We build and service gait-training equipment for rehabilitation clinics. They now ask for a self-balancing walking exoskeleton for people who can neither walk nor hold crutches.

1. It stands, walks at 2 km/h and turns on a level floor by itself, hands free, with a wearer of up to 90 kg.
2. It fits wearers of 1.60 to 1.90 m: hip to knee 380 to 460 mm, knee to ankle 370 to 480 mm, hips up to 400 mm wide, own shoes up to 295 mm long.
3. A therapist resets it for the next wearer in ten minutes, with no loose tool. The setting must not creep.
4. Wearers board seated and are stood up: hips bend to 100 degrees and knees to 90, at every leg length.
5. Standing straight, it passes a clear doorway of 850 mm.
6. It weighs no more than 80 kg with batteries.
7. It runs for two hours at an average of 450 W, from 48 V. Batteries come off by hand for charging.
8. It hangs in the clinic's ceiling tether by two karabiners, which need eyes of at least 20 mm. It must survive a fall of machine and wearer into the tether at 2 g.
9. No single fault may defeat the stop button. After a stop the wearer sinks slowly, and doesn't drop.
10. It is used indoors and wiped down between wearers.
11. We need 30 a year, at a making cost of no more than 60,000 dollars each.
12. We have milling, turning, sheet metal, welding, electronics and assembly in house. Our suppliers cast, forge, mould, extrude, print in plastic and metal, cut gears, sew, and treat surfaces.

**Design reasoning**

**What one-legged standing asks**

1. Machine and wearer weigh 80 + 90 = 170 kg, so one foot carries 170 × 9.81 = 1,668 N. A fall at 2 g puts 3,335 N into the tether, 1,668 N at each eye.
2. Hands-free balance means placing each foot in position and angle, which takes six driven axes a leg: hip abduction, rotation and flexion, knee, ankle pitch and inversion. With fewer, the foot couldn't be placed freely.
3. The thigh runs outside the wearer's leg, but the foot must be under the body, 170 mm further in. Standing on one leg therefore bends the thigh sideways by 1,668 × 0.17 = 284 N m.

**Fitting drives between a 400 mm hip and an 850 mm door**

4. The hip pads stand 444 mm apart and the hip covers end 370 mm from the middle, so the machine is 740 mm wide. Each side takes 148 mm for pad, bracket, drive and cover, and 55 mm more a side would fill the door. A planetary gearbox with its motor behind it would eat into that. I take a strain wave cup set, size 32, with a frameless 85 mm motor round the same axis: a drum 120 mm across.
5. One drum design serves all eight hip and knee axes, which helps the cost. Ratio, motor length and the cover over the board change:
   - Flexion and knee, 100 to 1: 1.4 N m × 100 × 0.7 = 98 N m all day, 270 N m peak. A straight leg held level takes an estimated 137 N m.
   - Rotation, 160 to 1: 137 N m rated, 350 N m peak.
   - Abduction must hold pelvis and wearer (about 107 kg at 89 mm) and the lifted leg (about 30 kg at 381 mm): 93 + 112 = 205 N m. The short motor's 137 N m wouldn't carry even the root mean square over a stride, an estimated 140 to 180 N m, so this motor is 10 mm longer. The reducer then sets the limit, 178 N m rated and 350 N m peak.
6. The output runs in a crossed roller bearing of 70 × 100 × 13. The abduction axis has it worst: with the weight 0.18 m ahead of the ankle, the most that the ankle can hold (decision 10), the load line passes 0.377 m ahead of this bearing, 629 N m. On its 85 mm pitch circle that is 2 × 629 / 0.085 + 1,668 = about 16.5 kN, against a rating of 27.7 kN.
7. Four 5 mm dowels carry torque from flexspline to hub: 350 / 0.020 / 4 = 4.4 kN each, 223 MPa in shear.
8. A hip rotation axis through the wearer's own hip would need a curved rail round the thigh. A plain drum 145 mm behind the hip is the eight-fold part again. Its price is that the hip drum shifts 145 × sin 20° = 50 mm sideways at full turn, which the cuffs must take up.

**An ankle with no room for drums**

9. The inversion axis rises 38 degrees toward the toes. A 110 mm long drum on it, starting behind the heel, would end with its centre 25 mm above the floor and its rim below it. So the motors go behind the calf, and two push rods work the heel.
10. Each 0.4 N m motor drives a ball screw of 4 mm lead through a 24 : 30 belt: 0.5 × 2π / 0.004 × 0.85 = 670 N. Moving together, the rods pitch the foot on a 96 mm lever; moving oppositely, they turn it on 41 mm. Both motors thus share the heavier axis: 125 N m rated, 300 N m peak. The peak holds all the weight on one foot 300 / 1,668 = 0.18 m ahead of the ankle.
11. The pitch pin stands outside the ankle. At peak it bends by (300 / 0.096 + 1,668) × 0.09 = 431 N m, which is 281 MPa in 25 mm. It is hardened 42CrMo4 with a filleted root. The 1.5 mm fillet still concentrates that stress, so the pin's fatigue life must be worked out.
12. Four 5 kN load cells under each foot tell the controller where the weight stands. The plate leaves 328 mm for the shoe.

**Legs that change length**

13. The lower thigh slides in a milled column on an M10 screw, which locks itself. A clamped tube would be quicker to set, but could slip under a standing wearer. At 460 mm the columns still overlap by 116 mm, so 284 N m presses with about 284 / 0.077 = 3.7 kN at each end.
14. The shank slider's guided block is 95 mm long and stays wholly inside its housing up to 480 mm; only the tail of its scale comes out below.
15. Fluted wheels turn the screws by hand. The shank's also has a hexagon, because its 110 mm take 73 turns.

**Back, tether and power**

16. The spine is a 16 mm plate of 6061. Between its pockets, a 32 mm rib and two 16 mm edges stay full. A fall pulls about 110 mm behind the pocketed part: 367 N m, or 134 MPa, half of yield.
17. Each thigh carries a 48 V, 10 Ah pack under a winged latch, and feeds its own leg. One big pack on the back would thicken it and send both legs' current through the hips.
18. The stop button has two contacts, each with its own relay. One opens the packs' contactors. When either drops out, each drive board cuts its gate signals and shorts its windings, which brakes the joints; if that hung on the second relay alone, its failure would leave nothing to slow them on the way down. Holding brakes would add mass and length to every drum.
19. One loom a leg crosses the hip axis on a guard, lies coiled in the thigh, and loops behind the knee.

**Making 30 a year**

- Loaded links: milled 7075, anodised. Castings would need patterns for some twenty shapes. Sliding faces are hard anodised.
- Drum parts: the gear housing is milled, because of its neck; hub, cup disc, clamp ring, motor housing and end shield are turned, then drilled. Dowel holes are reamed through hub and cup disc in one pass, guided by the flexspline; the three stay a set.
- Covers: 19 shapes in PA12, printed from powder. Moulds would be spread over 30 to 120 pieces a year. The long back shells are parted to suit the printer.
- Thigh paddle: laser cut and rolled. Shafts and pins: 42CrMo4, ground by a supplier still to be found.
- Textiles: cut and sewn.
- Bought: reducers, motors, bearings, ball screws, rails, load cells, packs, computer.

**Assembly and service**

1. Build the eight drums on the bench.
2. Bolt the abduction drives to the pelvis beam, then yokes, rotation drives and hip brackets.
3. Add flexion drives and thigh columns, then lower thighs with knee drives.
4. Build foot, ankle and calf box; slide the lower shank into its housing and screw the shank to the knee.
5. Lay the looms. Add covers, packs and cuffs to the legs, then the spine with its boards, the belt and the back's covers. Zero the encoders, and walk it under a tether.

Drive boards lie under caps or covers, and the back's rear covers come off with eight screws and the two tether eyes. Power board and computer lie in front of the spine, so to reach them the belt and the shoulder shell must come off too.

**Check against the brief**

- Hands-free walking with 90 kg: to be tested. Abduction needs an estimated 140 to 180 N m, root mean square over a stride, against 178 rated, so it has little or no reserve. At the present 91 kg the need rises to as much as 180 × 181 / 170 = 192 N m. The longer motor gives 2.4 × 160 × 0.6 = 230 N m all day, and the reducer's 178 is a rating for life at 2,000 rpm on its input. The axis swings 10 degrees out and back in a stride of 1.9 s, which turns that input at 20 / 1.9 × 160 / 6 = 281 rpm on average, so at 192 N m the reducer lasts (178 / 192)³ × 2,000 / 281 = 5.7 times its rated life. That its catalogue limit for average torque lies above 192 N m must still be checked. Standing still on one leg takes 205 N m, so that can only be brief.
- 2 km/h: to be tested. The knee swings 34 degrees in an eighth of a stride; at 144 degrees/s a stride takes 1.9 s, and must be 1.05 m long. Whether the shortest legs, 750 mm from hip to ankle, can step so far has to be worked out; if not, the knee needs a faster drive. Turning, with hips that rotate 10 degrees in and 20 out, is to be tested.
- Wearer sizes: met with the legs straight ahead; 380 to 460 and 370 to 480 mm, 444 mm at the hips, 328 mm for the shoe. Full inward turn of both hips leaves 444 - 2 × 145 × sin 10° = 394 mm at the middle of the pads and less at their front edges, so the controller must limit it for the widest wearers.
- Reset in ten minutes: to be tested. Full travel on both legs is about 250 turns, all by hand, as a socket for the hexagon would be a loose tool; if that is too slow, the shank wheels need fixed cranks, and the thigh wheels, which turn inside the columns, need geared cranks outside them. The threads lock themselves against creep; whether they hold through thousands of steps is to be tested too.
- Seated bend: met; hip 115 degrees, knee 98. With a short shank, a knee bent to 112 degrees would drive the calf box into the thigh paddle, and once the stop button is pressed no controller prevents it. The knee's hard stop therefore lies at 100 degrees, where the shortest shank is still clear; the controller ends every bend 2 degrees before it, still beyond the 90 needed.
- Standing up: to be tested. Two knees at 270 N m lift 140 kg only if its centre is within 0.39 m of them, so the wearer must lean forward.
- Doorway: met, 740 mm.
- Mass: missed. The pieces add up to an estimated 91 kg, with most of the excess in hips and shanks. That raises the loads above by 6%. The 11 kg must come out, first from the milled links of hips and shanks; these weigh only an estimated 16 kg together, so thighs, feet and gear housings must give some too. How thin they can all be has to be worked out, and it will cost stiffness.
- Two hours: 960 Wh / 450 W = 2.1 h with new cells; to be tested. Below 94% of their capacity the packs fall short, so they need larger cells. Packs off by hand: met.
- Tether: eyes open 25 mm, met. Each is rated at 400 kg, 3.9 kN, against 1.8 kN at 91 kg; the fall is to be tested.
- Stop: two channels; single faults and the speed of sinking are to be tested. A drive board that fails to short its windings leaves its joint unbraked; unless the other joints can be shown to lower the wearer slowly, it needs a second shorting circuit. With no brakes, the machine ends up hanging in its tether.
- Wiping down: covers and anodised metal can be wiped, though the calf covers are open below; to be tested. Cuffs, belt and straps are fabric and the pads foam; they need a sealed surface, which isn't in the model yet.
- Cost: not costed; quotes for bought parts and machining times must come before release. The common drum, printed covers and milled links serve it.

The model below doesn't have the lighter parts that its mass calls for, nor the sealed surfaces that wiping down calls for, and can't be released until it has them.

design.py (build123d, millimetres) builds the pieces and their assembly, and ends with product, the parts list, where each made piece names the folder of its shop programs. Its other words: bodies: what moves as one, the first standing still; joins: how the copies of a body hold; joints: a tree, each at 0 in the pose drawn; stops: copies that meet at the end of a range; loops: pins that close a linkage; couples: gears, screws, belts and cables; cables: drawn only; order: each copy with the way it comes from, and how far; show: about six seconds of the product at work; carries: the load of its use; yearly: how many are made in a year; spec: the ratings, loads, sizes and flows of such a product; drives: what moves each axis; tools: tool points with their payload; balances: it walks, flies, swims or balances; tolerances: datums, sizes and fits that matter, by piece. Part 1 of 5:

FILE: design.py
"""Self-balancing walking exoskeleton with twelve driven axes.

Each link has its own frame: X forward, Y to the wearer's left, Z up. The left leg is drawn, and the right is its mirror image.
"""
import math
from bisect import bisect
from collections import namedtuple
from contextlib import contextmanager
from functools import cache
from itertools import accumulate

from build123d import *


# ---------------------------------------------------------------- skeleton
ABDUCTION_Y = 89  # each abduction axis from the middle
HIP_Y = 292  # middle of hip drum, thigh and knee from the middle
ROTATION_X = -145  # the upright axis lies behind the hip
THIGH, THIGH_RANGE = 420, (380, 460)
SHANK, SHANK_RANGE = 412, (370, 480)  # with the thigh's range, for wearers of 1.60 to 1.90 m
ANKLE_IN = 170  # the foot's middle lies this far inside the knee drum
ANKLE_HEIGHT = 160
OBLIQUE = 38  # the inversion axis rises toward the toes
BACK_LEAN = 10
AXES = {"hip abduction": (-10, 17), "hip rotation": (-10, 20), "hip flexion": (-15, 115), "knee": (0, 98), "ankle pitch": (-9, 16), "ankle inversion": (-18, 18)}
POSE = {"right": (4, 9, 18, 16, 5, 0), "left": (-4, -5, 27, 15, -7, 0)}
GAIT = [(3, 3, 30, 8, -6, -3), (0, 0, 24, 16, 2, 0), (-2, -2, 12, 12, 6, 2), (0, -3, 2, 10, 12, 0), (3, -3, -4, 12, 15, -3), (6, 0, 10, 46, 14, -8), (8, 8, 42, 68, 10, -6), (6, 6, 40, 34, 0, 4)]  # one stride, from heel strike
WEARER = 90  # kg

# ---------------------------------------------------------------- rotary drive: Z toward the motor, X toward the neck
DRUM_R = 60
HOUSING_Z = (-41, 33)
DRUM_MID = -4
SEAM, SEAM_END, SEAM_SAW = (1, 0.5), 64, 25  # the seam round a drum's middle: width and depth; it runs out short of the neck, with the saw's curve
NECK_X, NECK_W, NECK_BLEND = 68, 84, 10
NECK_PATTERN = (24, 15)  # screws across and along the drum, each way
NECK_DOWEL, NECK_DOWEL_IN = (8, 18), 12  # two hardened dowels carry the twist of the neck; their length in the housing
NECK_SLOT = (13, 15, 21)  # cable way: width, length, place along the drum
SPLINE_D, SPLINE_W, SPLINE_PCD = 110, 14, 100  # strain wave cup set, size 32
CUP_FLOOR, CUP_BOSS_TOP, CUP_PCD = -23.8, -17, 40
GENERATOR_TOP, INPUT_D, KEY = 20.2, 14, (5, 14, 10)  # key DIN 6885: width, length, middle
ROLLER_BEARING = (70, 100, 13)
ROLLER_TOP = HOUSING_Z[0] + ROLLER_BEARING[2]
RING_T, RING_PCD = 5, 109
NIP = 0.1  # the output bearing stands proud of its seats, so that ring and disc clamp it
LIMIT_PIN, LIMIT_R, LIMIT_DEPTH, OVERRUN = (6, 20), 55, 5, 2  # the hard stop, in a groove of the link, degrees beyond each end of the range
OUTPUT_Z, OUTPUT_PCD, PILOT_D, PILOT_H = -47, 58, 24, 4
HUB_TOP = -31
STATOR_D, STATOR_Z, STACK, WINDING, ROTOR_BORE = 85, 24, 13, 5.5, 51
MOTOR_TOP, SHIELD_TOP = 43.5, 47.5
LONG = 10  # the abduction motors, which carry the whole machine on one leg, are longer by this
ROTOR_BEARING, ROTOR_BEARING_Z = (17, 26, 5), (21.5, 41)
ROD_R, ROD_BEARING, ROD_SPIGOT = 2, (3, 8, 4), 10  # the encoder rod, its bearing in the rotor shaft's end, and its length in the hub
ROD_BEARING_SEAT = ROD_BEARING[1] + 0.03  # with room for retaining compound
RING_MAGNET, MAGNET_Z = (2, 6, 3), 47.3  # it stands clear of the steel shaft, 2.2 under the board
BOARD_R, BOARD_T, BOARD_PCD, STANDOFF = 42, 1.6, 76, 5
BOARD_TOP = SHIELD_TOP + STANDOFF + BOARD_T
CAP_TOP, LID_T, GUARD_R = 62.5, 4, 53
PLAY = 0.04  # off the diameter of a spigot
WALL = 2.5  # sintered covers
LOOM, LEAD = 6, 2.8
BUSH, BUSH_HEAD, BUSH_TAIL, BUSH_PANEL = (11.1, 10), (14.1, 12.4, 6), 9, 2.4  # strain relief bush: its hole across and over the flats, and its head
CLIP_REACH, CLIP_T, CLIP_LEGS = 11, 1.2, 2.6  # nylon P-clip: from screw to cable

# ---------------------------------------------------------------- pelvis and back
ABDUCTION_X, ROTATION_Z = -162, 22
ROOT_R = 4  # the fillet in the corners of beam, yoke, hip bracket and shank plate that bend at each step
BEAM_HALF, BEAM_TOP, UPRIGHT_HALF, UPRIGHT_TOP = 124, 90, 56, 158  # the beam under the covers
BACK_X = -142  # where the spine's middle plane meets the level of the hips
SPINE_T, SPINE_HALF, SPINE_FLOOR, SPINE_RUN = 16, 112, 4, (100, 585)
SPINE_RIB = 32  # left full between the pockets, it leads the tether's pull down to the pelvis
SHELL_SEAMS = (255, 400)  # front and rear shells are parted to suit the printer
FRONT_ROWS = [(-74, -126, 126, -30, 50, 6, 0), (-34, -149, 149, -30, 58, 6, 0), (-5, -157, 157, -30, 62, 6, 0), (40, -151, 151, -30, 66, 6, 0), (70, -141, 141, -30, 64, 6, 0), (100, -134, 134, -30, 62, 6, 0),
              (270, -132, 132, -30, 62, 6, 0), (330, -130, 130, -30, 60, 6, 0), (500, -130, 130, -30, 47, 6, 0), (618, -128, 128, -30, 43, 6, 0)]
REAR_ROWS = [(172, -132, 132, -40, 30, 6, 0), (270, -132, 132, -39, 30, 6, 0), (330, -130, 130, -37, 30, 6, 0), (500, -130, 130, -33, 30, 6, 0), (618, -128, 128, -31, 30, 6, 0)]
SHELL_WALL, SHELL_EDGE, SHELL_CROWN = 3, 12, 62
HOOD_HALF, HOOD_REAR, HOOD_SKIRT, APRON_X = 136, -264, 84, -246
STOP_Z, STOP_WELL, STOP_WELL_R, STOP_LEAD_AT = 111, 20, 28, 122
HANDLE_AT, HANDLE_FOOT, HANDLE_D, HANDLE_BEND = 238, (156, 30, 40), 18, 28
HANDLE_PATH = [(-62, 0), (-62, 74), (62, 58), (62, 0)]
HANDLE_Z = -16
EYE_AT = (562, 62)
TETHER_BAR, EYE_POST = (36, 10), (34, 25)  # width and thickness; its posts bring the eyes out through the top cover
KEYPAD = (425, 140, 20)  # place along the spine, length, width
POWER_BOARD, POWER_AT = (100, 130), 330
RESISTOR_AT = (326, 82)  # the two braking resistors, cooled by the spine
COMPUTER, COMPUTER_AT = (102, 146, 20), 455  # 3.5 inch form factor
BELT_RUN, BELT_HALF, BELT_DEPTH, BELT_T, BELT_Z = (105, 262), 172, 258, 5, 62
POST_D, POST_STEP, EYELET, BELT_SQUEEZE = (24, 20), 6, 14, 0.5  # the belt's posts: body and neck, and the neck's length in the lumbar shell
BELT_PLATE, BACK_PAD_T = (130, 90, 5), 8
STRAP_Y, STRAP_W, STRAP_T, SHOULDER, RING_H = 78, 42, 4, 600, 4
STRAP_LEANS, STRAP_SPLAY, STRAP_LAP = (18, 25), 35, 65  # behind and in front; outward over the shoulder; sewn to the belt

# ---------------------------------------------------------------- hip
YOKE_Y = HIP_Y - ABDUCTION_Y
YOKE_FACE, YOKE_T = ABDUCTION_X + OUTPUT_Z, 30
SHELF_TOP, SHELF_T, SHELF_HALF = ROTATION_Z + OUTPUT_Z, 25, 45
SHELF_SWEEP = 60  # the radius in which the shelf's inner side runs into the arm
YOKE_TOP, YOKE_HUB = 54, (5, 55)  # the hub: height of its centre, radius
YOKE_COVER = (-264, -212, 78, YOKE_Y + 52, -55, 60)
LINK_FACE = OUTPUT_Z - DRUM_MID  # where hip bracket and shank meet their drive
BRACKET_T, BASE_X, BASE_Z = 16, (ROTATION_X + NECK_X, -61.5), (-35, 56)
HIP_COVER_Y, HIP_COVER_REAR = (38.5, 78), -97
LOOM_GUIDE = (-36, 18)  # two pegs in the hip cover lead the loom toward the axis

# ---------------------------------------------------------------- thigh
COLUMN_X, COLUMN_HALF, COLUMN_END = (-42, 36), 40, -312
SLIDE_X, SLIDE_HALF, SLIDE_LENGTH, SLIDE_HEAD = 36, 32, 196, 30
FLANGE = 7
BULKHEAD = (-111, -99)
LEAD_X, LEAD_D, LEAD_LENGTH, COLLAR, NUT_D, NUT_LENGTH, NUT_DOWN = -23, 10, 132, (16, 4), 18, 22, 15  # the length screw and its nut
THRUST_BEARING = (10, 24, 4)  # under each wheel
THIGH_WHEEL_D, SHANK_WHEEL_D, WHEEL_T, WHEEL_HEX = 56, 40, 10.5, (13, 6)
INDEX_R, TICK = 6, (1.2, 0.3)  # the notch in the column's lower edge, at whose top the thigh's scale is read; a tick's width and depth
STOP_SCREW_Z = -212
GLIDES = [(22, -288), (-22, -288), (22, -245), (-20, -185)]
FRONT_FACE = 45
BATTERY_X, BATTERY_Z, BATTERY_PLATE, BATTERY_WALL = 146, (-322, -70), 4, 3
LATCH_Z, PLUG_Z = -81, -104
LATCH_WING, LATCH_WELL = (28, 6, 18), (100, 138, 27, 16)  # span, thickness, length; the well that it turns in: from, to, half its width, depth under the axis
PLUG_FLANGE, GUIDE_PROUD = (36, 19, 3), 11.5  # the guide dowels enter before the plug does
CELL, CELL_PITCH = (18.3, 65), 18.6  # 18650 cells
PADDLE_Z, PADDLE_X, PADDLE_T, PADDLE_ARM_END = -190, -73, 6, -108  # the arm ends beside the calf box of a bent knee
PADDLE_HALF, PADDLE_WRAP, STRAP_SLOT, LEG_STRAP_W, CRADLE_T = 44, 32, (-143, -125), 38, 4
THIGH_CUFF = (-70, 100, -252, -78, -272, -142)  # rear, front, inner, outer, bottom, top
CUFF_T, WEBBING, THIGH_CUFF_R, SHIN_CUFF_R, BELT_R = 5, 1.5, 68, 50, 72

# ---------------------------------------------------------------- shank
PLATE_Y, PLATE_X, PLATE_STEP = (LINK_FACE - 18, LINK_FACE), (-40, 55), -151
PAD_Y = -21
BAR_Z, BAR_X, BAR_TAIL, KNOB_AT = (-122, -92), (114, 130), -7, (46, -32)
SLEEVE_Y, SLEEVE_X, SLEEVE_END, SLEEVE_ROOF = (-66, -18), (-172, -82), -404, (-198, -186)
SLEEVE_MID, SLEEVE_WALL, GIB = -127, 10, (22, 6)
SLIDER_Z, LEAD_Y, COLLAR_SINK, SCALE_TAIL = (76, 171), -44, 3, (20, 6)
WINDOW_Z = -310
SLEEVE_GLIDES = [(-104, -290), (-150, -335), (-104, -385)]
SHIN_CUFF = (-34, 106, -ANKLE_IN - 66, -ANKLE_IN + 66, -184, -44)

# ---------------------------------------------------------------- calf box and ankle, from the ankle's centre
ARM_Y, ARM_R = (72, 90), 40
CALF_X, CALF_HALF, CALF_Z = (-86, -76), 72, (18, 221)
CALF_COVER, BELT_HOOD = (-186, -70.5, 14, 255), (-176, -83, 59)
MOTOR_SHELF, FOOT_SHELF = 14, (10, 36, -140)
BALL_SCREW_AT, MOTOR_AT, RAIL_Y, BELT_TAKE_UP = (-107, 19), (-157, 39.4), 54, 1
RAIL, RAIL_BLOCK = (185, 15, 10, 16), (42, 32, 25, 20)  # miniature profile rail 15: length, width, height, height with its block; the block, and its screws across and along
RAIL_GROOVE, BLOCKS_Z = 1, (-4, 45)  # two blocks to a carriage take the couple of the push rod, which lies beside the screw
CARRIAGE_H, LUG_X, LUG_Y = 36, (-134, -88), (3, 38)
ROD_X, ROD_LENGTH, ROD_END, BALL_W, SHOULDER_SEAT = -126, 172, 36, 20, 10
BALL_LEAD, PULLEYS, BELT_PITCH, PULLEY_Z = 4, (24, 30), 3, 225
DRIVER_Z, STACK_POSTS, SHELF_LOOM_X = 84, (STANDOFF, 12), -165
CURL_AT, CURL_R = (-166, -12), 18  # the spare turn of the heel's two leads, which closes as the heel drops
PIVOT_R, PIVOT_Z, PIVOT_TOP, PIVOT_PCD, CARRIER = 34, (2, 34), 57, 56, 18
# Each ankle drum has two taper roller bearings 32005
TAPER_ROLLER_BEARING_BORE = 25  # bore
TAPER_ROLLER_BEARING_OD = 47  # outside diameter
TAPER_ROLLER_BEARING_T = 15  # width in all, back to back
TAPER_ROLLER_BEARING_B = 15  # width of the inner ring
TAPER_ROLLER_BEARING_CW = 11.5  # width of the outer ring
TAPER_ROLLER_BEARING_RI = 0.6  # inner ring: corner radius at the back, smallest
TAPER_ROLLER_BEARING_RO = 0.6  # outer ring: corner radius at the back, smallest
TAPER_ROLLER_BEARING_ROLLER = 5.2  # roller diameter, middle
TAPER_ROLLER_BEARING_N = 19  # rollers
TAPER_ROLLER_BEARING_ANGLE = 15.996  # outer raceway from the axis
TAPER_ROLLER_BEARING_LEAN = 13.995  # roller axis from the shaft's axis
TAPER_ROLLER_BEARING_APEX = -65.17  # height where the cones meet
TAPER_ROLLER_BEARING_S = 74.429  # from there to the roller's middle
TAPER_BEARING = (TAPER_ROLLER_BEARING_BORE, TAPER_ROLLER_BEARING_OD, TAPER_ROLLER_BEARING_T)
PIN_FLANGE, PIN_FILLET, PIN_NUT = (58, 8, 42), 1.5, (38, 9)  # the ankle pin's flange: diameter, thickness, screw circle
PITCH_PIN, PITCH_PIN_R, PITCH_PIN_IN = (8, 24), 38, 16  # the pitch stop, in a groove of the arm
KEEL_R, KEEL_T, SADDLE_HALF, SADDLE_GAP = 33, 12, 23, 3  # the inversion stop: the link's keel lands on the heel bracket's saddle
LINK_HALF, HEEL_S = 23, 110
EAR, EAR_BEVEL, HEEL_PIN_S = (46, 10), 3.5, 122  # the bevel lets the rod ends tilt
HEEL_STOP, BRACKET_TOE, TOE_T = -56, -30, 10  # the shoe's heel stands against the saddle, and on the bracket's toe, which is let in flush with the tread
FOOT_X, SOLE_HALF, FOOT_HALF, FOOT_Z, TREAD_T = (-100, 272), 61, 52, (-141, -115), 3  # the sole is notched to the shoe's width at the straps
PADS = [(x, y) for x in (-74, 244) for y in (-36, 36)]
PAD_D, PAD_T, RUBBER_T = 50, 9, 5
LOAD_CELL, CELL_SINK, OVERLOAD_GAP = (40, 12), 7, 0.2  # past its range, a cell's rim stops the sole disc
TOE_STRAP_X, INSTEP_X, STIRRUP_X = 160, 54, 4
ANKLE_CUFF = (-56, 62, -FOOT_HALF, FOOT_HALF, -8, 62)

# ---------------------------------------------------------------- sketches and features
CUT, KEEP = Mode.SUBTRACT, Mode.INTERSECT
X, Y, Z = Vector(1, 0, 0), Vector(0, 1, 0), Vector(0, 0, 1)


def spot(at, z=Z, x=None):
    """A place whose Z axis points along z."""
    return Plane(origin=at, z_dir=z, x_dir=x or (Z if abs(Vector(z).X) > 0.9 else X)).location


def flat(v):
    return v.X, v.Y


def polar(r, angle):
    return flat(Vector(r, 0).rotate(Axis.Z, angle))


def ring_of(count, pcd, z, start=0, way=Z):
    return [spot(Vector(pcd / 2, 0, z).rotate(Axis.Z, start + 360 * k / count), way) for k in range(count)]


def corner(a, b, c, r):
    """Start, middle and end of the arc that rounds corner b."""
    u, v = (a - b).normalized(), (c - b).normalized()
    half = math.radians(u.get_angle(v)) / 2
    return b + u * (r / math.tan(half)), b + (u + v).normalized() * (r / math.sin(half) - r), b + v * (r / math.tan(half))


def joined(turns):
    """A face from arcs and sharp corners, with straight lines between them."""
    edges = []
    for this, after in zip(turns, turns[1:] + turns[:1]):
        if len(this) == 3:
            edges.append(Edge.make_three_point_arc(*this))
        if (after[0] - this[-1]).length > 1e-4:
            edges.append(Edge.make_line(this[-1], after[0]))
    return Face(Wire(edges))


def outline(*corners):
    """A polygon of corners (u, v) or (u, v, radius)."""
    p = [Vector(c[:2]) for c in corners]
    return joined([corner(p[k - 1], p[k], p[(k + 1) % len(p)], c[2]) if len(c) > 2 and c[2] else (p[k],) for k, c in enumerate(corners)])


def tangents(circles):
    """The angle at which a line that runs anticlockwise round circles leaves each."""
    return [math.atan2(b[1] - a[1], b[0] - a[0]) - math.pi / 2 - math.asin(max(-1, min(1, round((b[2] - a[2]) / math.dist(a[:2], b[:2]), 12)))) for a, b in zip(circles, circles[1:] + circles[:1])]


def wrapped(*circles):
    """The outline that runs anticlockwise round circles (u, v, radius); it passes outside those of negative radius."""
    ways, turns = tangents(circles), []
    for k, (u, v, r) in enumerate(circles):
        sweep = (ways[k] - ways[k - 1]) % math.tau - math.tau * (r < 0)
        turns.append(tuple(Vector(u + r * math.cos(t), v + r * math.sin(t)) for t in (ways[k - 1] + sweep * f for f in ((0, 0.5, 1) if r else (0,)))))
    return joined(turns)


def oblong(u0, u1, v0, v1, r=0):
    return outline((u0, v0, r), (u1, v0, r), (u1, v1, r), (u0, v1, r))


def disc(r, u=0, v=0):
    return Pos(u, v) * Face(Wire.make_circle(r))


def slot(a, b, width):
    return wrapped((*a, width / 2), (*b, width / 2))


def band(path, thickness):
    """The section of a strap along a middle line of corners (u, v, radius)."""
    p = [Vector(c[:2]) for c in path]
    normals = [Z.cross(b - a).normalized() for a, b in zip(p, p[1:])]
    sides = []
    for t in (thickness / 2, -thickness / 2):
        bends = [(*flat(q + (m + n) * (t / (1 + m.dot(n)))), c[2] - t * math.copysign(1, m.cross(n).Z)) for q, c, m, n in zip(p[1:], path[1:], normals, normals[1:])]
        sides.append([flat(p[0] + normals[0] * t), *bends, flat(p[-1] + normals[-1] * t)])
    return outline(*sides[0], *sides[1][::-1])


def prism(axis, sketch, start, end, edge=0, bevel=0, ends=(0, 1)):
    """A sketch in (y, z), (x, z) or (x, y), drawn out along X, Y or Z; edge rounds and bevel chamfers the rims at its low (0) and high (1) end."""
    plane, way = {"X": (Plane.YZ, X), "Y": (Plane.XZ, Y), "Z": (Plane.XY, Z)}[axis]
    solid = Solid.extrude(Pos(way * min(start, end)) * plane.location * sketch, way * abs(end - start))
    if edge or bevel:
        faces = solid.faces().sort_by(Axis((0, 0, 0), way))
        rims = [e for k in ends for e in faces[-k].outer_wire().edges()]
        solid = solid.fillet(edge, rims) if edge else solid.chamfer(bevel, None, rims)
    return solid


def pad(axis, sketch, start, end, mode=Mode.ADD, **rims):
    add(prism(axis, sketch, start, end, **rims), mode=mode)


def pocket(axis, sketch, start, end, **rims):
    pad(axis, sketch, start, end, CUT, **rims)


def rooted(axis, sketch, floor, top, within):
    """A pad that rises from a face with the outline within, and has a fillet at its root."""
    solid = prism(axis, oblong(-300, 300, -300, 300), floor - 1, floor) + prism(axis, sketch, floor, top)
    ground = solid.faces().filter_by(getattr(Axis, axis)).sort_by(getattr(Axis, axis))[1]
    add(solid.fillet(ROOT_R, ground.inner_wires()[0].edges()) & prism(axis, within, floor, top))


def lathed(profile):
    """A solid of revolution about Z from corners (radius, z)."""
    return Solid.revolve(Plane.XZ.location * outline(*profile), 360, Axis.Z)


def holes(spots, profile, frame=Location()):
    with Locations(*(frame * s for s in spots)):
        add(lathed([(0, profile[0][1]), *profile] + [(0, profile[-1][1])] * bool(profile[-1][0])), mode=CUT)


def drilled(spots, d, depth, frame=Location()):
    holes(spots, [(d / 2, 0), (d / 2, -depth)], frame)


def bored(spots, d, depth, frame=Location(), lead=0.5):
    """A flat-bottomed seat with a lead-in."""
    holes(spots, [(d / 2 + lead, 0), (d / 2, -lead), (d / 2, -depth)], frame)


def blind(d, depth, core, further):
    """A tapped or reamed hole, with what its drill leaves beyond it."""
    return [(d / 2, -depth), (core / 2, -depth), (core / 2, -depth - further), (0, -depth - further - core / 2 * math.tan(math.radians(20)))]


def tapped(spots, d, depth, frame=Location()):
    holes(spots, [(d / 2, 0), *blind(d, depth, d - PITCH[d], 2 * PITCH[d])], frame)


def reamed(spots, frame=Location(), size=None):
    """Holes for dowels, or of another diameter and depth."""
    d, depth = size or (DOWEL[0], DOWEL[1] / 2 + 0.5)
    holes(spots, [(d / 2 + 0.3, 0), (d / 2, -0.3), *blind(d, depth, round(d - 0.2, 1), 0.8)], frame)


def relieved(d, shoulder, way):
    pocket("Z", disc(d) - disc((d - RELIEF[1]) / 2), shoulder, shoulder + way * RELIEF[0])


def bosses(spots, d, start, end, frame=Location(), within=None):
    posts = [frame * s * Pos(0, 0, start) * Solid.make_cylinder(d / 2, end - start) for s in spots]
    add([p & within for p in posts] if within else posts)


def turned_over(spots):
    return [s * Rot(180, 0, 0) for s in spots]


def reflected(place):
    """The same place on the other side of the middle."""
    p, flip = Plane(place), lambda v: Vector(v.X, -v.Y, v.Z)
    return Plane(flip(p.origin), flip(p.x_dir), flip(p.z_dir)).location


def mirrored(part):
    with BuildPart() as other:
        add(part)
        mirror(about=Plane.XZ, mode=Mode.REPLACE)
    return other.part


# ---------------------------------------------------------------- screws
# Cap screws are class 12.9, the others 10.9; all that go into metal have medium thread locker, and pack latches and bar knobs none
PITCH = {3: 0.5, 4: 0.7, 5: 0.8, 6: 1, 8: 1.25, 10: 1.5, 16: 1.5}
CLEARANCE = {2.2: 2.7, 3: 3.4, 4: 4.5, 4.2: 4.8, 5: 5.5, 6: 6.6, 8: 9}
HEAD = {3: 5.5, 4: 7, 5: 8.5, 6: 10, 8: 13}
KEY_FLATS = {3: 2.5, 4: 3, 5: 4, 6: 5, 8: 6}
DOWEL, LONG_DOWEL = (5, 12), (5, 20)
DOWEL_PRESS = round(LONG_DOWEL[0] - 0.02, 2)  # a through hole that keeps its dowel
DOWEL_SLOT = (LONG_DOWEL[0] + PLAY, 2, LONG_DOWEL[1] / 2 + 0.5)  # for the second dowel of a pair: width, run toward the first, depth
DOWEL_ROOM = 0.03  # two round holes that slip over a pair of dowels are reamed wider by this
RELIEF = (2.5, 1.8)  # at a thread's shoulder: width, and what it takes off the diameter
Screws = namedtuple("Screws", "kind d length grip spots")  # spots lie under the heads; grip: from there to the piece with the thread


def clear(screws, sink=0, frame=Location()):
    """Clearance holes, countersunk or with a counterbore of depth sink."""
    r, head = CLEARANCE[screws.d] / 2, {"cap": HEAD.get(screws.d, 0) / 2 + 0.5, "button": screws.d + 0.25, "sunk": 1.12 * screws.d}.get(screws.kind)
    top = [(head, 0), (r, r - head)] if screws.kind == "sunk" else [(head, sink), (head, 0), (r, 0)] if sink else [(r, 0)]
    holes(screws.spots, [*top, (r, -screws.grip)], frame)


def tap(screws, through=0, frame=Location()):
    """The threads for these screws: blind, or through that thickness."""
    mouths = [s * Pos(0, 0, -screws.grip) for s in screws.spots]
    if through:
        drilled(mouths, screws.d, through, frame)
    else:
        tapped(mouths, screws.d, screws.length - screws.grip + 1.5 * PITCH[screws.d], frame)


# ---------------------------------------------------------------- lofted shells
def section(x, y0, y1, z0, z1, n, mid, slope, side):
    """The outline across X at x: y0 to y1 wide at height mid, z0 to z1 high. n: 2 an ellipse, 3 full, 6 nearly square; (above, below) if they differ. Both halves lean in from mid by slope, the draft."""
    y, half, edges = (y0 + y1) / 2, (y1 - y0) / 2, []
    for high, power in zip((z1 - mid, z0 - mid), n if isinstance(n, tuple) else (n, n)):
        if abs(high) < 1e-6:
            edges.append(Edge.make_line((x, y1, mid), (x, y0, mid)))
            continue
        lean = min(slope * abs(high), 0.6 * half)
        turns = [k * math.pi / 400 for k in range(401)]
        rise = [abs(math.sin(t)) ** (2 / power) if 0 < k < 400 else 0 for k, t in enumerate(turns)]
        fine = [Vector(x, y + (half - lean * r) * math.copysign(abs(math.cos(t)) ** (2 / power), math.cos(t)), mid + high * r) for t, r in zip(turns, rise)]
        run = [0, *accumulate((b - a).length for a, b in zip(fine, fine[1:]))]
        spots = [(bisect(run, s := run[-1] * k / 12) - 1, s) for k in range(1, 12)]
        points = [fine[0], *(fine[i] + (fine[i + 1] - fine[i]) * ((s - run[i]) / (run[i + 1] - run[i])) for i, s in spots), fine[-1]]
        ways = [Vector(0, -lean, way * high).normalized() * (run[-1] / 12) for way in (1, -1)]
        edges.append(Edge.make_spline(points, ways, parameters=list(range(13)), scale=False))
    return Wire([edges[side < 0], Edge.make_line((x, y0, mid), (x, y1, mid))] if side else edges)


def rounded(s, depth, how):
    """Rows that close the end s over depth: a "dome", a barrel about "y" or "z" (which narrows at its tip, for draft), or "flat" with an edge of that radius."""
    x, y0, y1, z0, z1, n, mid = s
    y, out = (y0 + y1) / 2, []
    for f in (0.12, 0.2, 0.3, 0.4, 0.5, 0.6, 0.7, 0.8, 0.87, 0.93, 0.97, 0.99, 1):
        fy, fz = {"dome": (f, f), "y": (1, f), "z": (f, 1 - (1 - f) ** 4 * 1.3), "flat": (1, 1)}[how]
        edge = abs(depth) * (1 - f) * (how == "flat")
        out.append((x + depth * (1 - math.sqrt(1 - f * f)), y + (y0 - y) * fy + edge, y + (y1 - y) * fy - edge, mid + (z0 - mid) * fz + edge, mid + (z1 - mid) * fz - edge, n, mid))
    return out


def even(rows):
    """Rows at even steps, on curves that pass through the given ones and never overshoot them: a loft through uneven sections bulges."""
    flat = [(*r[:5], *(r[5] if isinstance(r[5], tuple) else (r[5], r[5])), r[6]) for r in rows]
    steps = [math.hypot(b[0] - a[0], max(abs(v - u) for u, v in zip(a[1:5], b[1:5]))) for a, b in zip(flat, flat[1:])]
    rates = [[(v - u) / h for u, v in zip(a, b)] for a, b, h in zip(flat, flat[1:], steps)]
    slopes = [rates[0], *([2 * p * q / (p + q) if p * q > 0 else 0 for p, q in zip(a, b)] for a, b in zip(rates, rates[1:])), rates[-1]]
    out, count = [], min(max(round(sum(steps) / 15), 20), 40)
    for i in range(count):
        s, k = i * sum(steps) / (count - 1), 0
        while k < len(steps) - 1 and s > steps[k]:
            s, k = s - steps[k], k + 1
        t, h = s / steps[k], steps[k]
        r = [(1 + 2 * t) * (1 - t) ** 2 * a + t * (1 - t) ** 2 * h * p + t * t * (3 - 2 * t) * b + t * t * (t - 1) * h * q for a, b, p, q in zip(flat[k], flat[k + 1], slopes[k], slopes[k + 1])]
        out.append((*r[:5], (r[5], r[6]), r[7]))
    return out


def laid(rows, wall, start, end, past):
    rows = [(*r[:5], r[5] if len(r) > 5 else 2.5, r[6] if len(r) > 6 else (r[3] + r[4]) / 2) for r in rows]
    if wall:
        slope = lambda k, i: (rows[min(k + 1, len(rows) - 1)][i] - rows[max(k - 1, 0)][i]) / (rows[min(k + 1, len(rows) - 1)][0] - rows[max(k - 1, 0)][0])
        rows = [(r[0], *(r[i] + wall * math.hypot(1, slope(k, i)) * (1 if i % 2 else -1) for i in range(1, 5)), *r[5:]) for k, r in enumerate(rows)]
    for way, how in ((1, start), (-1, end)):
        first, rest = (rows[0], rows[1:]) if way > 0 else (rows[-1], rows[-2::-1])
        first = (first[0] + way * (wall if how else -past * bool(wall)), *first[1:])
        rows = ((rounded(first, way * max(how[0] - wall, 1), how[1]) if how else [first]) + rest)[::way]
    return even(rows)


def body(rows, wall=0.0, start=None, end=None, side=0, past=1.0, draft=1.5, at=Plane.XY):
    """A smooth solid along X through rows (x, y0, y1, z0, z1, n, mid); n and mid may be left off; mid = z0 (a flat bottom) is for solid bodies with square or dome ends only.
    start, end: (depth, "dome", "y", "z" or "flat") closes that end inside the first or last x, round or with an edge radius, and the next row lies further in than depth; None cuts it square and leaves it open.
    With wall: the room inside, which runs past an open end. side: 1 or -1 gives only what lies above or below mid; a room then reaches 1 past it, so that a half shell is the one less the other. at: where X, Y and Z lie."""
    rows = [(*r[:6], r[6] - side * bool(wall)) for r in laid(rows, wall, start, end, past)]
    near = [(rows[max(k - 1, 0)], rows[min(k + 1, len(rows) - 1)]) for k in range(len(rows))]
    steep = [min(math.hypot(1, max(abs(b[1] - a[1]), abs(b[2] - a[2])) / (b[0] - a[0])), 4) for a, b in near]
    return Solid.make_loft([at * section(*r, math.tan(math.radians(draft)) * s, side) for r, s in zip(rows, steep)])


# ---------------------------------------------------------------- places and screw patterns
ABDUCTION_DRIVE = spot((ABDUCTION_X, ABDUCTION_Y, 0), X, Z)  # on the pelvis
ABDUCTION_OUTPUT = spot((ABDUCTION_X, 0, 0), X, Z)  # on the yoke
ROTATION_OUTPUT = Pos(ROTATION_X, YOKE_Y, ROTATION_Z)  # on the yoke
ROTATION_DRIVE = Pos(ROTATION_X, 0, ROTATION_Z)  # on the hip bracket
FLEXION_DRIVE = spot((0, -DRUM_MID, 0), Y, -Z)  # on the thigh; its output lies alike on the hip bracket
KNEE_DRIVE = spot((0, -DRUM_MID, 0), Y, Z)  # on the lower thigh; its output lies alike on the shank
BACK = Pos(BACK_X, 0, 0) * Rot(0, -BACK_LEAN, 0) * spot((0, 0, 0), X, Z)  # X up the spine, Z toward the wearer
SLANT = Rot(0, -OBLIQUE, 0)  # X along the inversion axis
PITCH_PIVOT = spot((0, ARM_Y[1], 0), Y, X)
PITCH_CAP = PITCH_PIVOT * Rot(0, 0, OBLIQUE)  # in the slanted frame: its screws stand square to the sole
HEEL_PIVOT = spot((-HEEL_S, 0, 0), -X, Z)  # in the slanted frame

RING_SCREWS = Screws("sunk", 4, 12, RING_T, ring_of(24, RING_PCD, HOUSING_Z[0] - RING_T, 0, -Z)[1:])  # the limit pin stands in the first place
CUP_SCREWS = Screws("cap", 5, 25, CUP_BOSS_TOP + 3 - HUB_TOP, ring_of(8, CUP_PCD, CUP_BOSS_TOP + 3))
CUP_DOWELS, CUP_DOWEL_DEPTH = ring_of(4, CUP_PCD, HUB_TOP - NIP, 22.5), 6.5  # they carry the torque from the flexspline into the hub
CUP_DOWEL_HOLE = (LONG_DOWEL[0], CUP_DOWEL_DEPTH + 0.3)  # in the hub, reamed together with the cup disc
SPLINE_SCREWS = Screws("cap", 5, 55, SHIELD_TOP, ring_of(12, SPLINE_PCD, SHIELD_TOP, 15))
OUTPUT_SCREWS = Screws("cap", 6, 20, 11, ring_of(8, OUTPUT_PCD, OUTPUT_Z - 11, 22.5, -Z))
OUTPUT_DOWEL = [spot((OUTPUT_PCD / 2, 0, OUTPUT_Z), -Z)]
NECK_SCREWS = Screws("cap", 8, 16, FLANGE, [spot((NECK_X + FLANGE, a * NECK_PATTERN[0], DRUM_MID + b * NECK_PATTERN[1]), X) for a in (-1, 1) for b in (-1, 1)])
NECK_DOWELS = [spot((NECK_X, a * NECK_PATTERN[0], DRUM_MID), X) for a in (-1, 1)]
BOARD_POSTS = ring_of(4, BOARD_PCD, 0, 45)
BOARD_SCREWS = Screws("cap", 3, 5, BOARD_T, ring_of(4, BOARD_PCD, BOARD_TOP, 45))
CAP_SCREWS = Screws("cap", 3, 8, 4.4, ring_of(4, BOARD_PCD, BOARD_TOP + 2.8, 45))
LIMIT_PLACE = spot((LIMIT_R, 0, HOUSING_Z[0] + NIP), -Z)
CAP_BUSH = spot((-DRUM_R - 0.2, 0, 54), -X, Y)
LOOM_CLIP = ring_of(4, BOARD_PCD, CAP_TOP, 45)[-1] * Rot(0, 0, 135)  # on the guard of the hip flexion drive's board
CLIP_SCREW = Screws("cap", 3, 16, CAP_TOP + CLIP_LEGS + 0.5 - SHIELD_TOP - STANDOFF, [LOOM_CLIP * Pos(0, 0, CLIP_LEGS + 0.5)])
LID_SCREWS = Screws("sunk", 3, 10, LID_T, ring_of(3, 90, LID_T))
KNEE_LID, ROTATION_LID = spot((0, PLATE_Y[0], 0), -Y, Z), spot((ROTATION_X, YOKE_Y, SHELF_TOP - SHELF_T), -Z, X)
LIGHTENING = [Rot(0, 0, angle) * Pos(SPLINE_PCD / 2, 0, 0) for angle in range(30, 360, 30)]  # between the reducer's screws
BUS_PLUGS, LOOM_PLUGS, SENSOR_PLUGS = (14.6, 0, -14.6), (66, 90, 114), (294, 273, 249)  # on a servo board: across its edge, and degrees round it
PHASE_PLUG, LEAD_ANGLE = 180, 205  # the motor's socket on that board, and where its leads come up through the end shield
PHASE_HOLE = ring_of(1, 67, SHIELD_TOP, LEAD_ANGLE)[0]

SPINE_SCREWS = Screws("cap", 8, 30, SPINE_T, [spot((x, y, SPINE_T / 2)) for x in (115, 152) for y in (-38, 38)])
FRONT_SCREWS = Screws("tapping", 4.2, 16, SPINE_FLOOR, [spot((x, y, SPINE_T / 2 - SPINE_FLOOR), -Z) for x in (290, 520) for y in (-86, 86)])
REAR_SCREWS = Screws("button", 4, 12, 4, [spot((x, y, -SPINE_T / 2 - 4), -Z) for x in (200, 375, 425, 520) for y in (-105, 105)])
BELT_POSTS, POST_TOP = [spot((x, y, SPINE_T / 2)) for x in (133, 232) for y in (-20, 20)], BELT_Z + BELT_T - BELT_SQUEEZE
BELT_PLATE_PLACE = Pos(sum(s.position.X for s in BELT_POSTS) / 4, 0, POST_TOP)
BELT_GRIP = POST_TOP + BELT_PLATE[2] + 1.6 - SPINE_T / 2
BELT_SCREWS = Screws("button", 8, 80, BELT_GRIP, [s * Pos(0, 0, BELT_GRIP) for s in BELT_POSTS])
HANDLE_FEET = [spot((HANDLE_AT, a * SPINE_HALF, 0), Y * a, Z) for a in (-1, 1)]  # Z outward, X toward the wearer
FOOT_SCREWS = Screws("cap", 6, 30, 20, [spot((0, y, 20)) for y in (-30, 30)])
HANDLE_SCREWS = Screws("cap", 8, 30, 18, [spot((HANDLE_Z, p[0], HANDLE_FOOT[1] - 18), -Z) for p in (HANDLE_PATH[0], HANDLE_PATH[-1])])
EYES = [spot((EYE_AT[0], a * EYE_AT[1], -SPINE_T / 2 - EYE_POST[1]), -Z) for a in (-1, 1)]
TETHER_SCREWS = Screws("cap", 8, 25, TETHER_BAR[1], [spot((EYE_AT[0] + x, y, -SPINE_T / 2 - TETHER_BAR[1]), -Z) for x in (-9, 9) for y in (-36, 36)])
RESISTOR_PLACES = [Pos(RESISTOR_AT[0], a * RESISTOR_AT[1], SPINE_T / 2) for a in (-1, 1)]
RESISTOR_SCREWS = Screws("cap", 3, 6, 2.5, [spot((a * 19.85, a * 10.7, 2.5)) for a in (-1, 1)])  # aluminium-clad resistor, 50 W size
POWER_POSTS = [spot((a * (POWER_BOARD[0] / 2 - 5), b * (POWER_BOARD[1] / 2 - 5), 0)) for a in (-1, 1) for b in (-1, 1)]
COMPUTER_POSTS = [spot((a * (COMPUTER[0] / 2 - 4), b * (COMPUTER[1] / 2 - 4), 0)) for a in (-1, 1) for b in (-1, 1)]
POWER_PLACE, COMPUTER_PLACE, SENSOR_PLACE = (Pos(x, 0, SPINE_T / 2) for x in (POWER_AT, COMPUTER_AT, 190))
SENSOR_SCREWS = Screws("cap", 3, 8, 4, [spot((0, y, 4)) for y in (-50, 50)])
HOOD_SCREWS = Screws("button", 5, 12, 4, [spot((ABDUCTION_X + HOUSING_Z[0] - 4, y, z), -X) for y in (-45, 45) for z in (84, 128)])
STOP_PLACE = spot((HOOD_REAR + STOP_WELL, 0, STOP_Z), -X)
HOOD_BUSHES = [spot((-222, a * HOOD_HALF, 112), Y * a) for a in (1, -1)]

YOKE_COVER_SCREWS = Screws("button", 4, 12, 4, [spot((YOKE_FACE - YOKE_T - 4, y, z), -X) for y in (100, YOKE_Y + 30) for z in (-43.5, 47.5)])
HIP_COVER_SCREWS = Screws("cap", 3, 10, 5, [spot((sum(BASE_X) / 2, NECK_W / 2 + 5, z), Y) for z in (30, 4, -24)])
HIP_LINER_SCREWS = Screws("sunk", 3, 8, 3, [spot((x, LINK_FACE - BRACKET_T - 3, z), -Y) for x, z in ((46, 0), (-50, 36), (-50, -22))])

FRONT_PLATE_SCREWS = Screws("cap", 4, 12, 4.5, [spot((COLUMN_X[1] + 4.5, y, z), X) for y in (-36, 36) for z in (-84, -132, -156, -180, -192, -204, -268, -280, -296, -306)])  # closest where the lower thigh bears on the plate
STOP_SCREW = Screws("button", 6, 12, 0, [spot((0, -COLUMN_HALF, STOP_SCREW_Z), -Y)])
BULKHEAD_SCREWS = Screws("sunk", 6, 16, 6, [spot((COLUMN_X[0], y, sum(BULKHEAD) / 2), -X) for y in (-23, 23)])
THIGH_GLIDES = [spot((x, COLUMN_HALF, z), Y) for x, z in GLIDES]
BATTERY_PLUG = spot((FRONT_FACE, 0, PLUG_Z), -X)
BATTERY_DOWELS = [spot((FRONT_FACE, 0, z), X) for z in (-122, -285)]
PLUG_SCREWS = Screws("sunk", 3, 8, BATTERY_PLATE, [spot((FRONT_FACE, y, PLUG_Z), -X) for y in (-13, 13)])
SOCKET_SCREWS = Screws("sunk", 3, 12, FRONT_FACE - COLUMN_X[1], turned_over(PLUG_SCREWS.spots))
BATTERY_SCREWS = Screws("sunk", 4, 10, BATTERY_PLATE, [spot((FRONT_FACE, y, z), -X) for y in (-31, 31) for z in (BATTERY_Z[0] + 9, BATTERY_Z[1] - 9)])
PADDLE_ARM_SCREWS = Screws("cap", 4, 16, 8, [spot((-8, y, z), -X) for y in (-36, 36) for z in (-42, 42)])
PADDLE_SCREWS = Screws("sunk", 5, 16, PADDLE_T, [spot((PADDLE_X - COLUMN_X[0] + PADDLE_T / 2, PADDLE_ARM_END + y, z), X) for y in (9, 27) for z in (-10, 10)])
PADDLE_PLACE = Pos(COLUMN_X[0], 0, PADDLE_Z)

LAP_SCREWS = Screws("cap", 8, 25, 9, [spot((x, PLATE_Y[1] - 9, z), -Y) for x in (-24, 16) for z in (-172, -208)])
LAP_DOWELS = [spot((-4, PLATE_Y[1], z), Y) for z in (-164, -214)]
KNOB_PLACE = spot((*KNOB_AT, PLATE_STEP), -Z)
CRADLE_SCREWS = Screws("cap", 5, 16, 10, [spot((BAR_X[0] + 10, -ANKLE_IN + y, sum(BAR_Z) / 2), X) for y in (-18, 18)])
BAR_TIP_SCREW = Screws("button", 4, 8, 0, [spot((BAR_X[0] + 6.5, -ANKLE_IN - 36, sum(BAR_Z) / 2), -Y)])
GIB_PLACES = [spot((SLEEVE_X[0], SLEEVE_Y[0], -310), -Y, X), spot((SLEEVE_X[1], SLEEVE_Y[0], -310), -Y, -X)]
GIB_SCREWS = Screws("cap", 5, 16, GIB[1], [spot((SLEEVE_WALL / 2, y, GIB[1])) for y in (-84, -42, 0, 42, 84)])
END_SCREWS = Screws("button", 4, 10, 3, [spot((x, -34, SLEEVE_END - 3), -Z) for x in (SLEEVE_X[0] + 5, SLEEVE_X[1] - 5)])
SHANK_GLIDES = [spot((x, SLEEVE_Y[1], z), Y) for x, z in SLEEVE_GLIDES]

SLIDER_SCREWS = Screws("cap", 8, 20, 6, [spot((SLEEVE_MID + x, ARM_Y[1] - 9, z), -Y) for x in (-12, 12) for z in (SLIDER_Z[0] + 14, SLIDER_Z[1] - 34)])
SLIDER_TONGUE = (SLEEVE_MID - 22, SLEEVE_MID + 22, SLIDER_Z[0], SLIDER_Z[1], 6)
CALF_EDGE = [(sum(CALF_X) / 2, z) for z in (34, 110, 195)]
SHELF_EDGE = [(x, CALF_Z[1] - MOTOR_SHELF / 2) for x in (-100, -128)]
CALF_SCREWS = Screws("cap", 5, 20, 10, [spot((x, ARM_Y[0] + 10, z), Y) for x, z in CALF_EDGE + SHELF_EDGE])
CALF_COVER_SCREWS = Screws("button", 5, 10, WALL, [spot((x, -CALF_HALF - WALL, z), -Y) for x, z in (CALF_EDGE[0], CALF_EDGE[2], SHELF_EDGE[1])])
MOTOR_SHELF_SCREWS = Screws("cap", 5, 16, 4.5, [spot((CALF_X[0] + 4.5, y, SHELF_EDGE[0][1]), X) for y in (-42, 0, 42)])
FOOT_SHELF_SCREWS = Screws("cap", 4, 12, 4.5, [spot((CALF_X[0] + 4.5, y, CALF_Z[0] + FOOT_SHELF[0] / 2), X) for y in (-29, 0, 29)])
MOTOR_SHELF_DOWELS = [spot((CALF_X[0], y, SHELF_EDGE[0][1]), X) for y in (-33, 33)]
FOOT_SHELF_DOWELS = [spot((CALF_X[0], y, CALF_Z[0] + FOOT_SHELF[0] / 2), X) for y in (-10, 10)]

CALF_DOWELS = [spot((sum(CALF_X) / 2, CALF_HALF, z), Y) for z in (72, 152)]  # the lower places the calf box; the upper, in a slot, keeps it from turning
DRIVER_PLATE_SCREWS = Screws("cap", 4, 10, 3, [spot((FOOT_SHELF[2] - 3, y, CALF_Z[0] + FOOT_SHELF[0] / 2), -X) for y in (-22, 22)])
LEAD_CLIP = spot((FOOT_SHELF[2] - 3, 0, CALF_Z[0] + FOOT_SHELF[0] / 2), -X, -Y)
LEAD_CLIP_SCREW = Screws("cap", 4, 12, 3 + CLIP_LEGS + 0.8, [LEAD_CLIP * Pos(0, 0, CLIP_LEGS + 0.8)])
CALF_BUSH = spot((-130, BELT_HOOD[2], CALF_COVER[3] - 10.5), Y)
DRIVER_PLACE = spot((FOOT_SHELF[2] - 3, 0, DRIVER_Z), -X)
RETAINER_SCREWS = Screws("sunk", 3, 10, 3, [spot((BALL_SCREW_AT[0] + x, y, CALF_Z[1] + 3)) for x, y in ((0, -38), (-12, 0), (0, 38))])
MOTOR_SCREWS = Screws("cap", 4, 16, 9, [spot((x, y, 9)) for x in (-15.5, 15.5) for y in (-15.5, 15.5)])  # servo motor, frame 42
RAIL_SCREWS = Screws("cap", 3, 12, RAIL[2] - 4.5, [spot((x, 0, RAIL[2] - 4.5)) for x in range(-80, 81, 40)])
BLOCK_FACE = CALF_X[0] + RAIL_GROOVE - RAIL[3]
BLOCK_SCREWS = Screws("cap", 3, 8, 4.7, [spot((BLOCK_FACE - 4.7, RAIL_Y + a * RAIL_BLOCK[2] / 2, z + b * RAIL_BLOCK[3] / 2), -X) for z in BLOCKS_Z for a in (-1, 1) for b in (-1, 1)])
BALL_NUT_SCREWS = Screws("cap", 4, 16, 10, ring_of(4, 32, 10, 45))
CARRIAGE_PIN = spot((ROD_X, LUG_Y[1], 0), Y)
HEEL_PINS = [spot((-HEEL_PIN_S, a * EAR[0], 0), Y * a) for a in (1, -1)]  # in the slanted frame
PIVOT_CAP_SCREWS = Screws("cap", 3, 16, 11, ring_of(4, PIVOT_PCD, PIVOT_Z[1] + 11, 45))
PIN_SCREWS = Screws("cap", 5, 12, 2.8, ring_of(8, PIN_FLANGE[2], 2.8 - PIN_FLANGE[1], 22.5))
PITCH_PIN_PLACE = spot((-PITCH_PIN_R, ARM_Y[1] + PIVOT_Z[0], 0), -Y)  # in the slanted frame
ENCODER_Z, ENCODER_LEAD_Z = 48.5, 51.5
ENCODER_SCREWS = Screws("tapping", 2.2, 6.5, BOARD_T, ring_of(2, 36, ENCODER_Z, 90, -Z))
BRACKET_SOLE = FOOT_Z[1] + TREAD_T - TOE_T
HEEL_SCREWS = Screws("cap", 6, 20, 10.5, [spot((x, a * y, BRACKET_SOLE - 10.5), -Z) for x, y in ((-77, 9), (-42, 24)) for a in (-1, 1)])
HEEL_DOWELS = [spot((-65, 0, BRACKET_SOLE))]
CELL_PLACES = [spot((x, y, FOOT_Z[0] + CELL_SINK), -Z) for x, y in PADS]
CELL_SCREWS = Screws("cap", 4, 14, 7.3, ring_of(4, 30, 7.3, 45))
TREAD_SCREWS = Screws("sunk", 3, 10, TREAD_T, [spot((x, y, FOOT_Z[1] + TREAD_T)) for x in (-18, 108, 212) for y in (-45, 45)])
MODULE_PLACE = spot((33, 0, FOOT_Z[1] - 4), -Z)
MODULE_SCREWS = Screws("cap", 3, 8, 4.5, [spot((0, y, 4.5)) for y in (-24, 24)])
BINDING_SCREWS = Screws("button", 5, 12, WEBBING + 1, [spot((x, a * (FOOT_HALF + WEBBING + 1), sum(FOOT_Z) / 2), Y * a) for x in (STIRRUP_X, INSTEP_X, TOE_STRAP_X) for a in (-1, 1)])


def spline_screws(longer):
    return SPLINE_SCREWS._replace(length=SPLINE_SCREWS.length + longer, grip=SPLINE_SCREWS.grip + longer, spots=[s * Pos(0, 0, longer) for s in SPLINE_SCREWS.spots])


def rail_place(side):
    return spot((CALF_X[0] + RAIL_GROOVE, side * RAIL_Y, CALF_Z[0] + RAIL[0] / 2), -X, Z)


def motor_place(side):
    return Pos(MOTOR_AT[0], side * MOTOR_AT[1], CALF_Z[1] - MOTOR_SHELF)


def neck_seat(frame, sink=0):
    """Screw holes and dowel holes of a piece that is bolted to a drive's neck."""
    clear(NECK_SCREWS, sink, frame)
    reamed(turned_over(NECK_DOWELS), frame, (NECK_DOWEL[0] + DOWEL_ROOM, NECK_DOWEL[1] - NECK_DOWEL_IN + 0.5))


def neck_way():
    width, length, z = NECK_SLOT
    return oblong(-width / 2, width / 2, z - length / 2, z + length / 2, 4.5)


def overrun(axis):
    """The angles at which a joint's stops are drawn; a pin's play in its groove makes up the rest."""
    return [end + a * (OVERRUN - 0.5) for end, a in zip(AXES[axis], (-1, 1))]


def stop_groove(r, pin, first, last):
    half = (pin + 1) / 2
    return wrapped((*polar(r, first), half), (0, 0, r + half), (*polar(r, last), half), (0, 0, half - r))


def output_seat(frame, thickness, axis, sense):
    """Pilot bore, screw holes, dowel hole and stop groove of a link on a drive's output hub; sense: which way the joint turns the output."""
    groove = stop_groove(LIMIT_R, LIMIT_PIN[0], *sorted(-sense * end for end in overrun(axis)))
    add(frame * prism("Z", groove, OUTPUT_Z - LIMIT_DEPTH - 0.5, OUTPUT_Z), mode=CUT)
    bored([spot((0, 0, OUTPUT_Z))], PILOT_D, PILOT_H + 0.5, frame)
    clear(OUTPUT_SCREWS, thickness - OUTPUT_SCREWS.grip, frame)
    reamed(turned_over(OUTPUT_DOWEL), frame)


def lid_recess(frame, thickness, root=0):
    """The hollow under a hub lid, with a boss left standing for each of its screws; root: the fillet round its floor."""
    lobes = [(*flat(Vector(r, 0).rotate(Axis.Z, 120 * k + angle)), q) for k in range(3) for r, angle, q in ((45, 0, -7), (46, 24, 7), (0, 0, 53), (46, 96, 7))]
    add(frame * prism("Z", wrapped(*lobes), OUTPUT_SCREWS.grip - thickness, 0, edge=root, ends=[0]), mode=CUT)
    tap(LID_SCREWS, frame=frame)


def pivot_housing(frame):
    """Seats for two opposed taper roller bearings, and the threads for their cap."""
    near, far = PIVOT_Z
    bored([spot((0, 0, near), -Z)], TAPER_BEARING[1], TAPER_BEARING[2], frame)
    bored([spot((0, 0, far))], TAPER_BEARING[1], TAPER_BEARING[2] - 1, frame)
    drilled([spot((0, 0, far))], TAPER_BEARING[1] - 5, far - near, frame)
    tap(PIVOT_CAP_SCREWS, frame=frame)


def pivot_carrier(frame):
    """The seat and the threads for an ankle pin's flange."""
    bored([Location()], *PIN_FLANGE[:2], frame)
    tap(PIN_SCREWS, CARRIER, frame)


def long_dowel_holes(spots, room=0):
    reamed(spots, size=(LONG_DOWEL[0] + room, LONG_DOWEL[1] / 2 + 0.5))


def long_dowel_slots(spots):
    """Slots along each place's Y, with a lead-in."""
    width, run, depth = DOWEL_SLOT
    way = lambda across: slot((0, -run / 2), (0, run / 2), across)
    with Locations(*spots):
        pocket("Z", way(width), -depth, 0)
        pocket("Z", way(width + 1), -0.5, 0.5, bevel=0.5, ends=[0])


def shoulder_seats(spots):
    """A reamed seat takes the push rod's side load off the shoulder screw's thread."""
    holes(spots, [(4.3, 0), (4, -0.3), (4, -SHOULDER_SEAT - 0.3), (3.9, -SHOULDER_SEAT - 0.3), (3.9, -SHOULDER_SEAT - 0.9)])


def flatted(d, flats):
    return disc(d / 2) & oblong(-d, d, -flats / 2, flats / 2)


def bush_seat(place):
    """The hole for a strain relief bush, in a wall that is thinned for its barbs."""
    add(place * prism("Z", flatted(*BUSH), -BUSH_PANEL, 1), mode=CUT)
    add(place * prism("Z", flatted(BUSH[0] + 2, BUSH[1] + 1), -BUSH_TAIL - 1, -BUSH_PANEL), mode=CUT)


# ================================================================ the rotary drive
@cache
def make_gear_housing():
    low, high = HOUSING_Z
    flank = NECK_W / 2 + NECK_BLEND
    blend = math.sqrt((DRUM_R + NECK_BLEND) ** 2 - flank ** 2)
    with BuildPart() as part:
        pad("Z", wrapped((0, 0, DRUM_R), (blend, -flank, -NECK_BLEND), (NECK_X - 3, 3 - NECK_W / 2, 3), (NECK_X - 3, NECK_W / 2 - 3, 3), (blend, flank, -NECK_BLEND)), low + NIP, high, bevel=0.5)
        bored([spot((0, 0, high))], SPLINE_D, high)
        drilled([Location()], 89, -ROLLER_TOP)  # room for the flexspline
        bored([spot((0, 0, low + NIP), -Z)], ROLLER_BEARING[1], ROLLER_BEARING[2] - NIP)
        floor, saw = DRUM_R - SEAM[1], SEAM_SAW / 2
        pocket("Z", wrapped((*polar(floor + saw, SEAM_END), saw), (0, 0, floor + 2 * saw), (*polar(floor + saw, -SEAM_END), saw), (0, 0, -floor)), DRUM_MID - SEAM[0] / 2, DRUM_MID + SEAM[0] / 2)
        pocket("X", neck_way(), 50, NECK_X)
        pocket("X", oblong(-15, 15, ROLLER_TOP + 1, -3, 4.5), 54, NECK_X)
        with Locations(*LIGHTENING):
            pocket("Z", slot((-12, 0), (-2.5, 0), 14), -23, 0)
        reamed([LIMIT_PLACE], size=(LIMIT_PIN[0] - 0.02, LIMIT_PIN[1] - LIMIT_DEPTH - LIMIT_PLACE.position.Z + OUTPUT_Z + 0.5))
        for screws in (SPLINE_SCREWS, RING_SCREWS, NECK_SCREWS):
            tap(screws)
        reamed(NECK_DOWELS, size=(NECK_DOWEL[0] - 0.02, NECK_DOWEL_IN + 0.5))
    return part.part


RING_LOW = HOUSING_Z[0] - RING_T
CLAMP_RING = [(44.5, RING_LOW), (DRUM_R - 0.5, RING_LOW), (DRUM_R, RING_LOW + 0.5), (DRUM_R, HOUSING_Z[0] - 0.5), (DRUM_R - 0.5, HOUSING_Z[0]), (44.5, HOUSING_Z[0])]


@cache
def make_clamp_ring():
    with BuildPart() as part:
        add(lathed(CLAMP_RING))
        drilled([LIMIT_PLACE * Pos(0, 0, RING_T + NIP)], LIMIT_PIN[0], RING_T)
        clear(RING_SCREWS)
    return part.part


SEAT_R, PILOT_R = (ROLLER_BEARING[0] - PLAY) / 2, (PILOT_D - PLAY) / 2
OUTPUT_HUB = [(ROD_BEARING[0] / 2, OUTPUT_Z - PILOT_H), (PILOT_R - 0.5, OUTPUT_Z - PILOT_H), (PILOT_R, OUTPUT_Z - PILOT_H + 0.5), (PILOT_R, OUTPUT_Z), (40.5, OUTPUT_Z), (41, OUTPUT_Z + 0.5), (41, HOUSING_Z[0]),
              (SEAT_R, HOUSING_Z[0]), (SEAT_R, HUB_TOP - NIP - 0.5), (SEAT_R - 0.5, HUB_TOP - NIP), (ROD_BEARING[0] / 2, HUB_TOP - NIP)]


@cache
def make_output_hub():
    with BuildPart() as part:
        add(lathed(OUTPUT_HUB))
        tap(OUTPUT_SCREWS, HUB_TOP - OUTPUT_Z)
        tap(CUP_SCREWS, HUB_TOP - OUTPUT_Z)
        reamed(OUTPUT_DOWEL)
        reamed(CUP_DOWELS, size=CUP_DOWEL_HOLE)
    return part.part


CUP_PILOT_R = 13 - PLAY / 2
CUP_DISC = [(3, HUB_TOP), (SEAT_R - 0.5, HUB_TOP), (SEAT_R, HUB_TOP + 0.5), (SEAT_R, ROLLER_TOP), (41, ROLLER_TOP), (41, CUP_FLOOR - 1), (26, CUP_FLOOR - 1), (26, CUP_FLOOR),
            (CUP_PILOT_R, CUP_FLOOR), (CUP_PILOT_R, -19.5), (CUP_PILOT_R - 0.5, -19), (3, -19)]


@cache
def make_cup_disc():
    """Carries the flexspline, and clamps the output bearing's inner ring against the hub."""
    with BuildPart() as part:
        add(lathed(CUP_DISC))
        clear(CUP_SCREWS)
        drilled(turned_over(CUP_DOWELS), LONG_DOWEL[0], CUP_FLOOR - HUB_TOP + NIP)
    return part.part


@cache
def make_cup_washer():
    with BuildPart() as part:
        pad("Z", disc(26) - disc(13), CUP_BOSS_TOP, CUP_BOSS_TOP + 3)
        clear(CUP_SCREWS)
    return part.part


def encoder_rod_profile(longer=0):
    foot, step, seat = HUB_TOP - NIP, SHIELD_SEAT + longer - ROD_BEARING[2] - 0.5, MAGNET_Z + longer
    spigot, journal, tip = (ROD_BEARING[0] - PLAY) / 2, ROD_BEARING[0] / 2 - 0.01, (RING_MAGNET[0] - PLAY) / 2
    return [(0, foot - ROD_SPIGOT), (spigot - 0.4, foot - ROD_SPIGOT), (spigot, foot - ROD_SPIGOT + 0.4), (spigot, foot), (ROD_R, foot), (ROD_R, step), (journal, step), (journal, seat - 0.2), (journal - 0.2, seat),
            (tip, seat), (tip, seat + RING_MAGNET[2] - 0.3), (tip - 0.3, seat + RING_MAGNET[2]), (0, seat + RING_MAGNET[2])]


@cache
def make_encoder_rod(longer=0):
    """Brings the output's angle up through the rotor shaft to the servo board. It sits on its shoulder in the hub, and runs in a bearing under its magnet."""
    with BuildPart() as part:
        add(lathed(encoder_rod_profile(longer)))
    return part.part


def make_long_encoder_rod():
    return make_encoder_rod(LONG)


def stretched(profile, longer):
    """A profile of the motor, for a stack that is so much longer."""
    return [(r, z + longer * (z > STATOR_Z + STACK)) for r, z in profile]


MOTOR_R, BEARING_R = SPLINE_D / 2 - PLAY, ROTOR_BEARING[1] / 2
STATOR_SEAT = (STATOR_D + 0.05) / 2
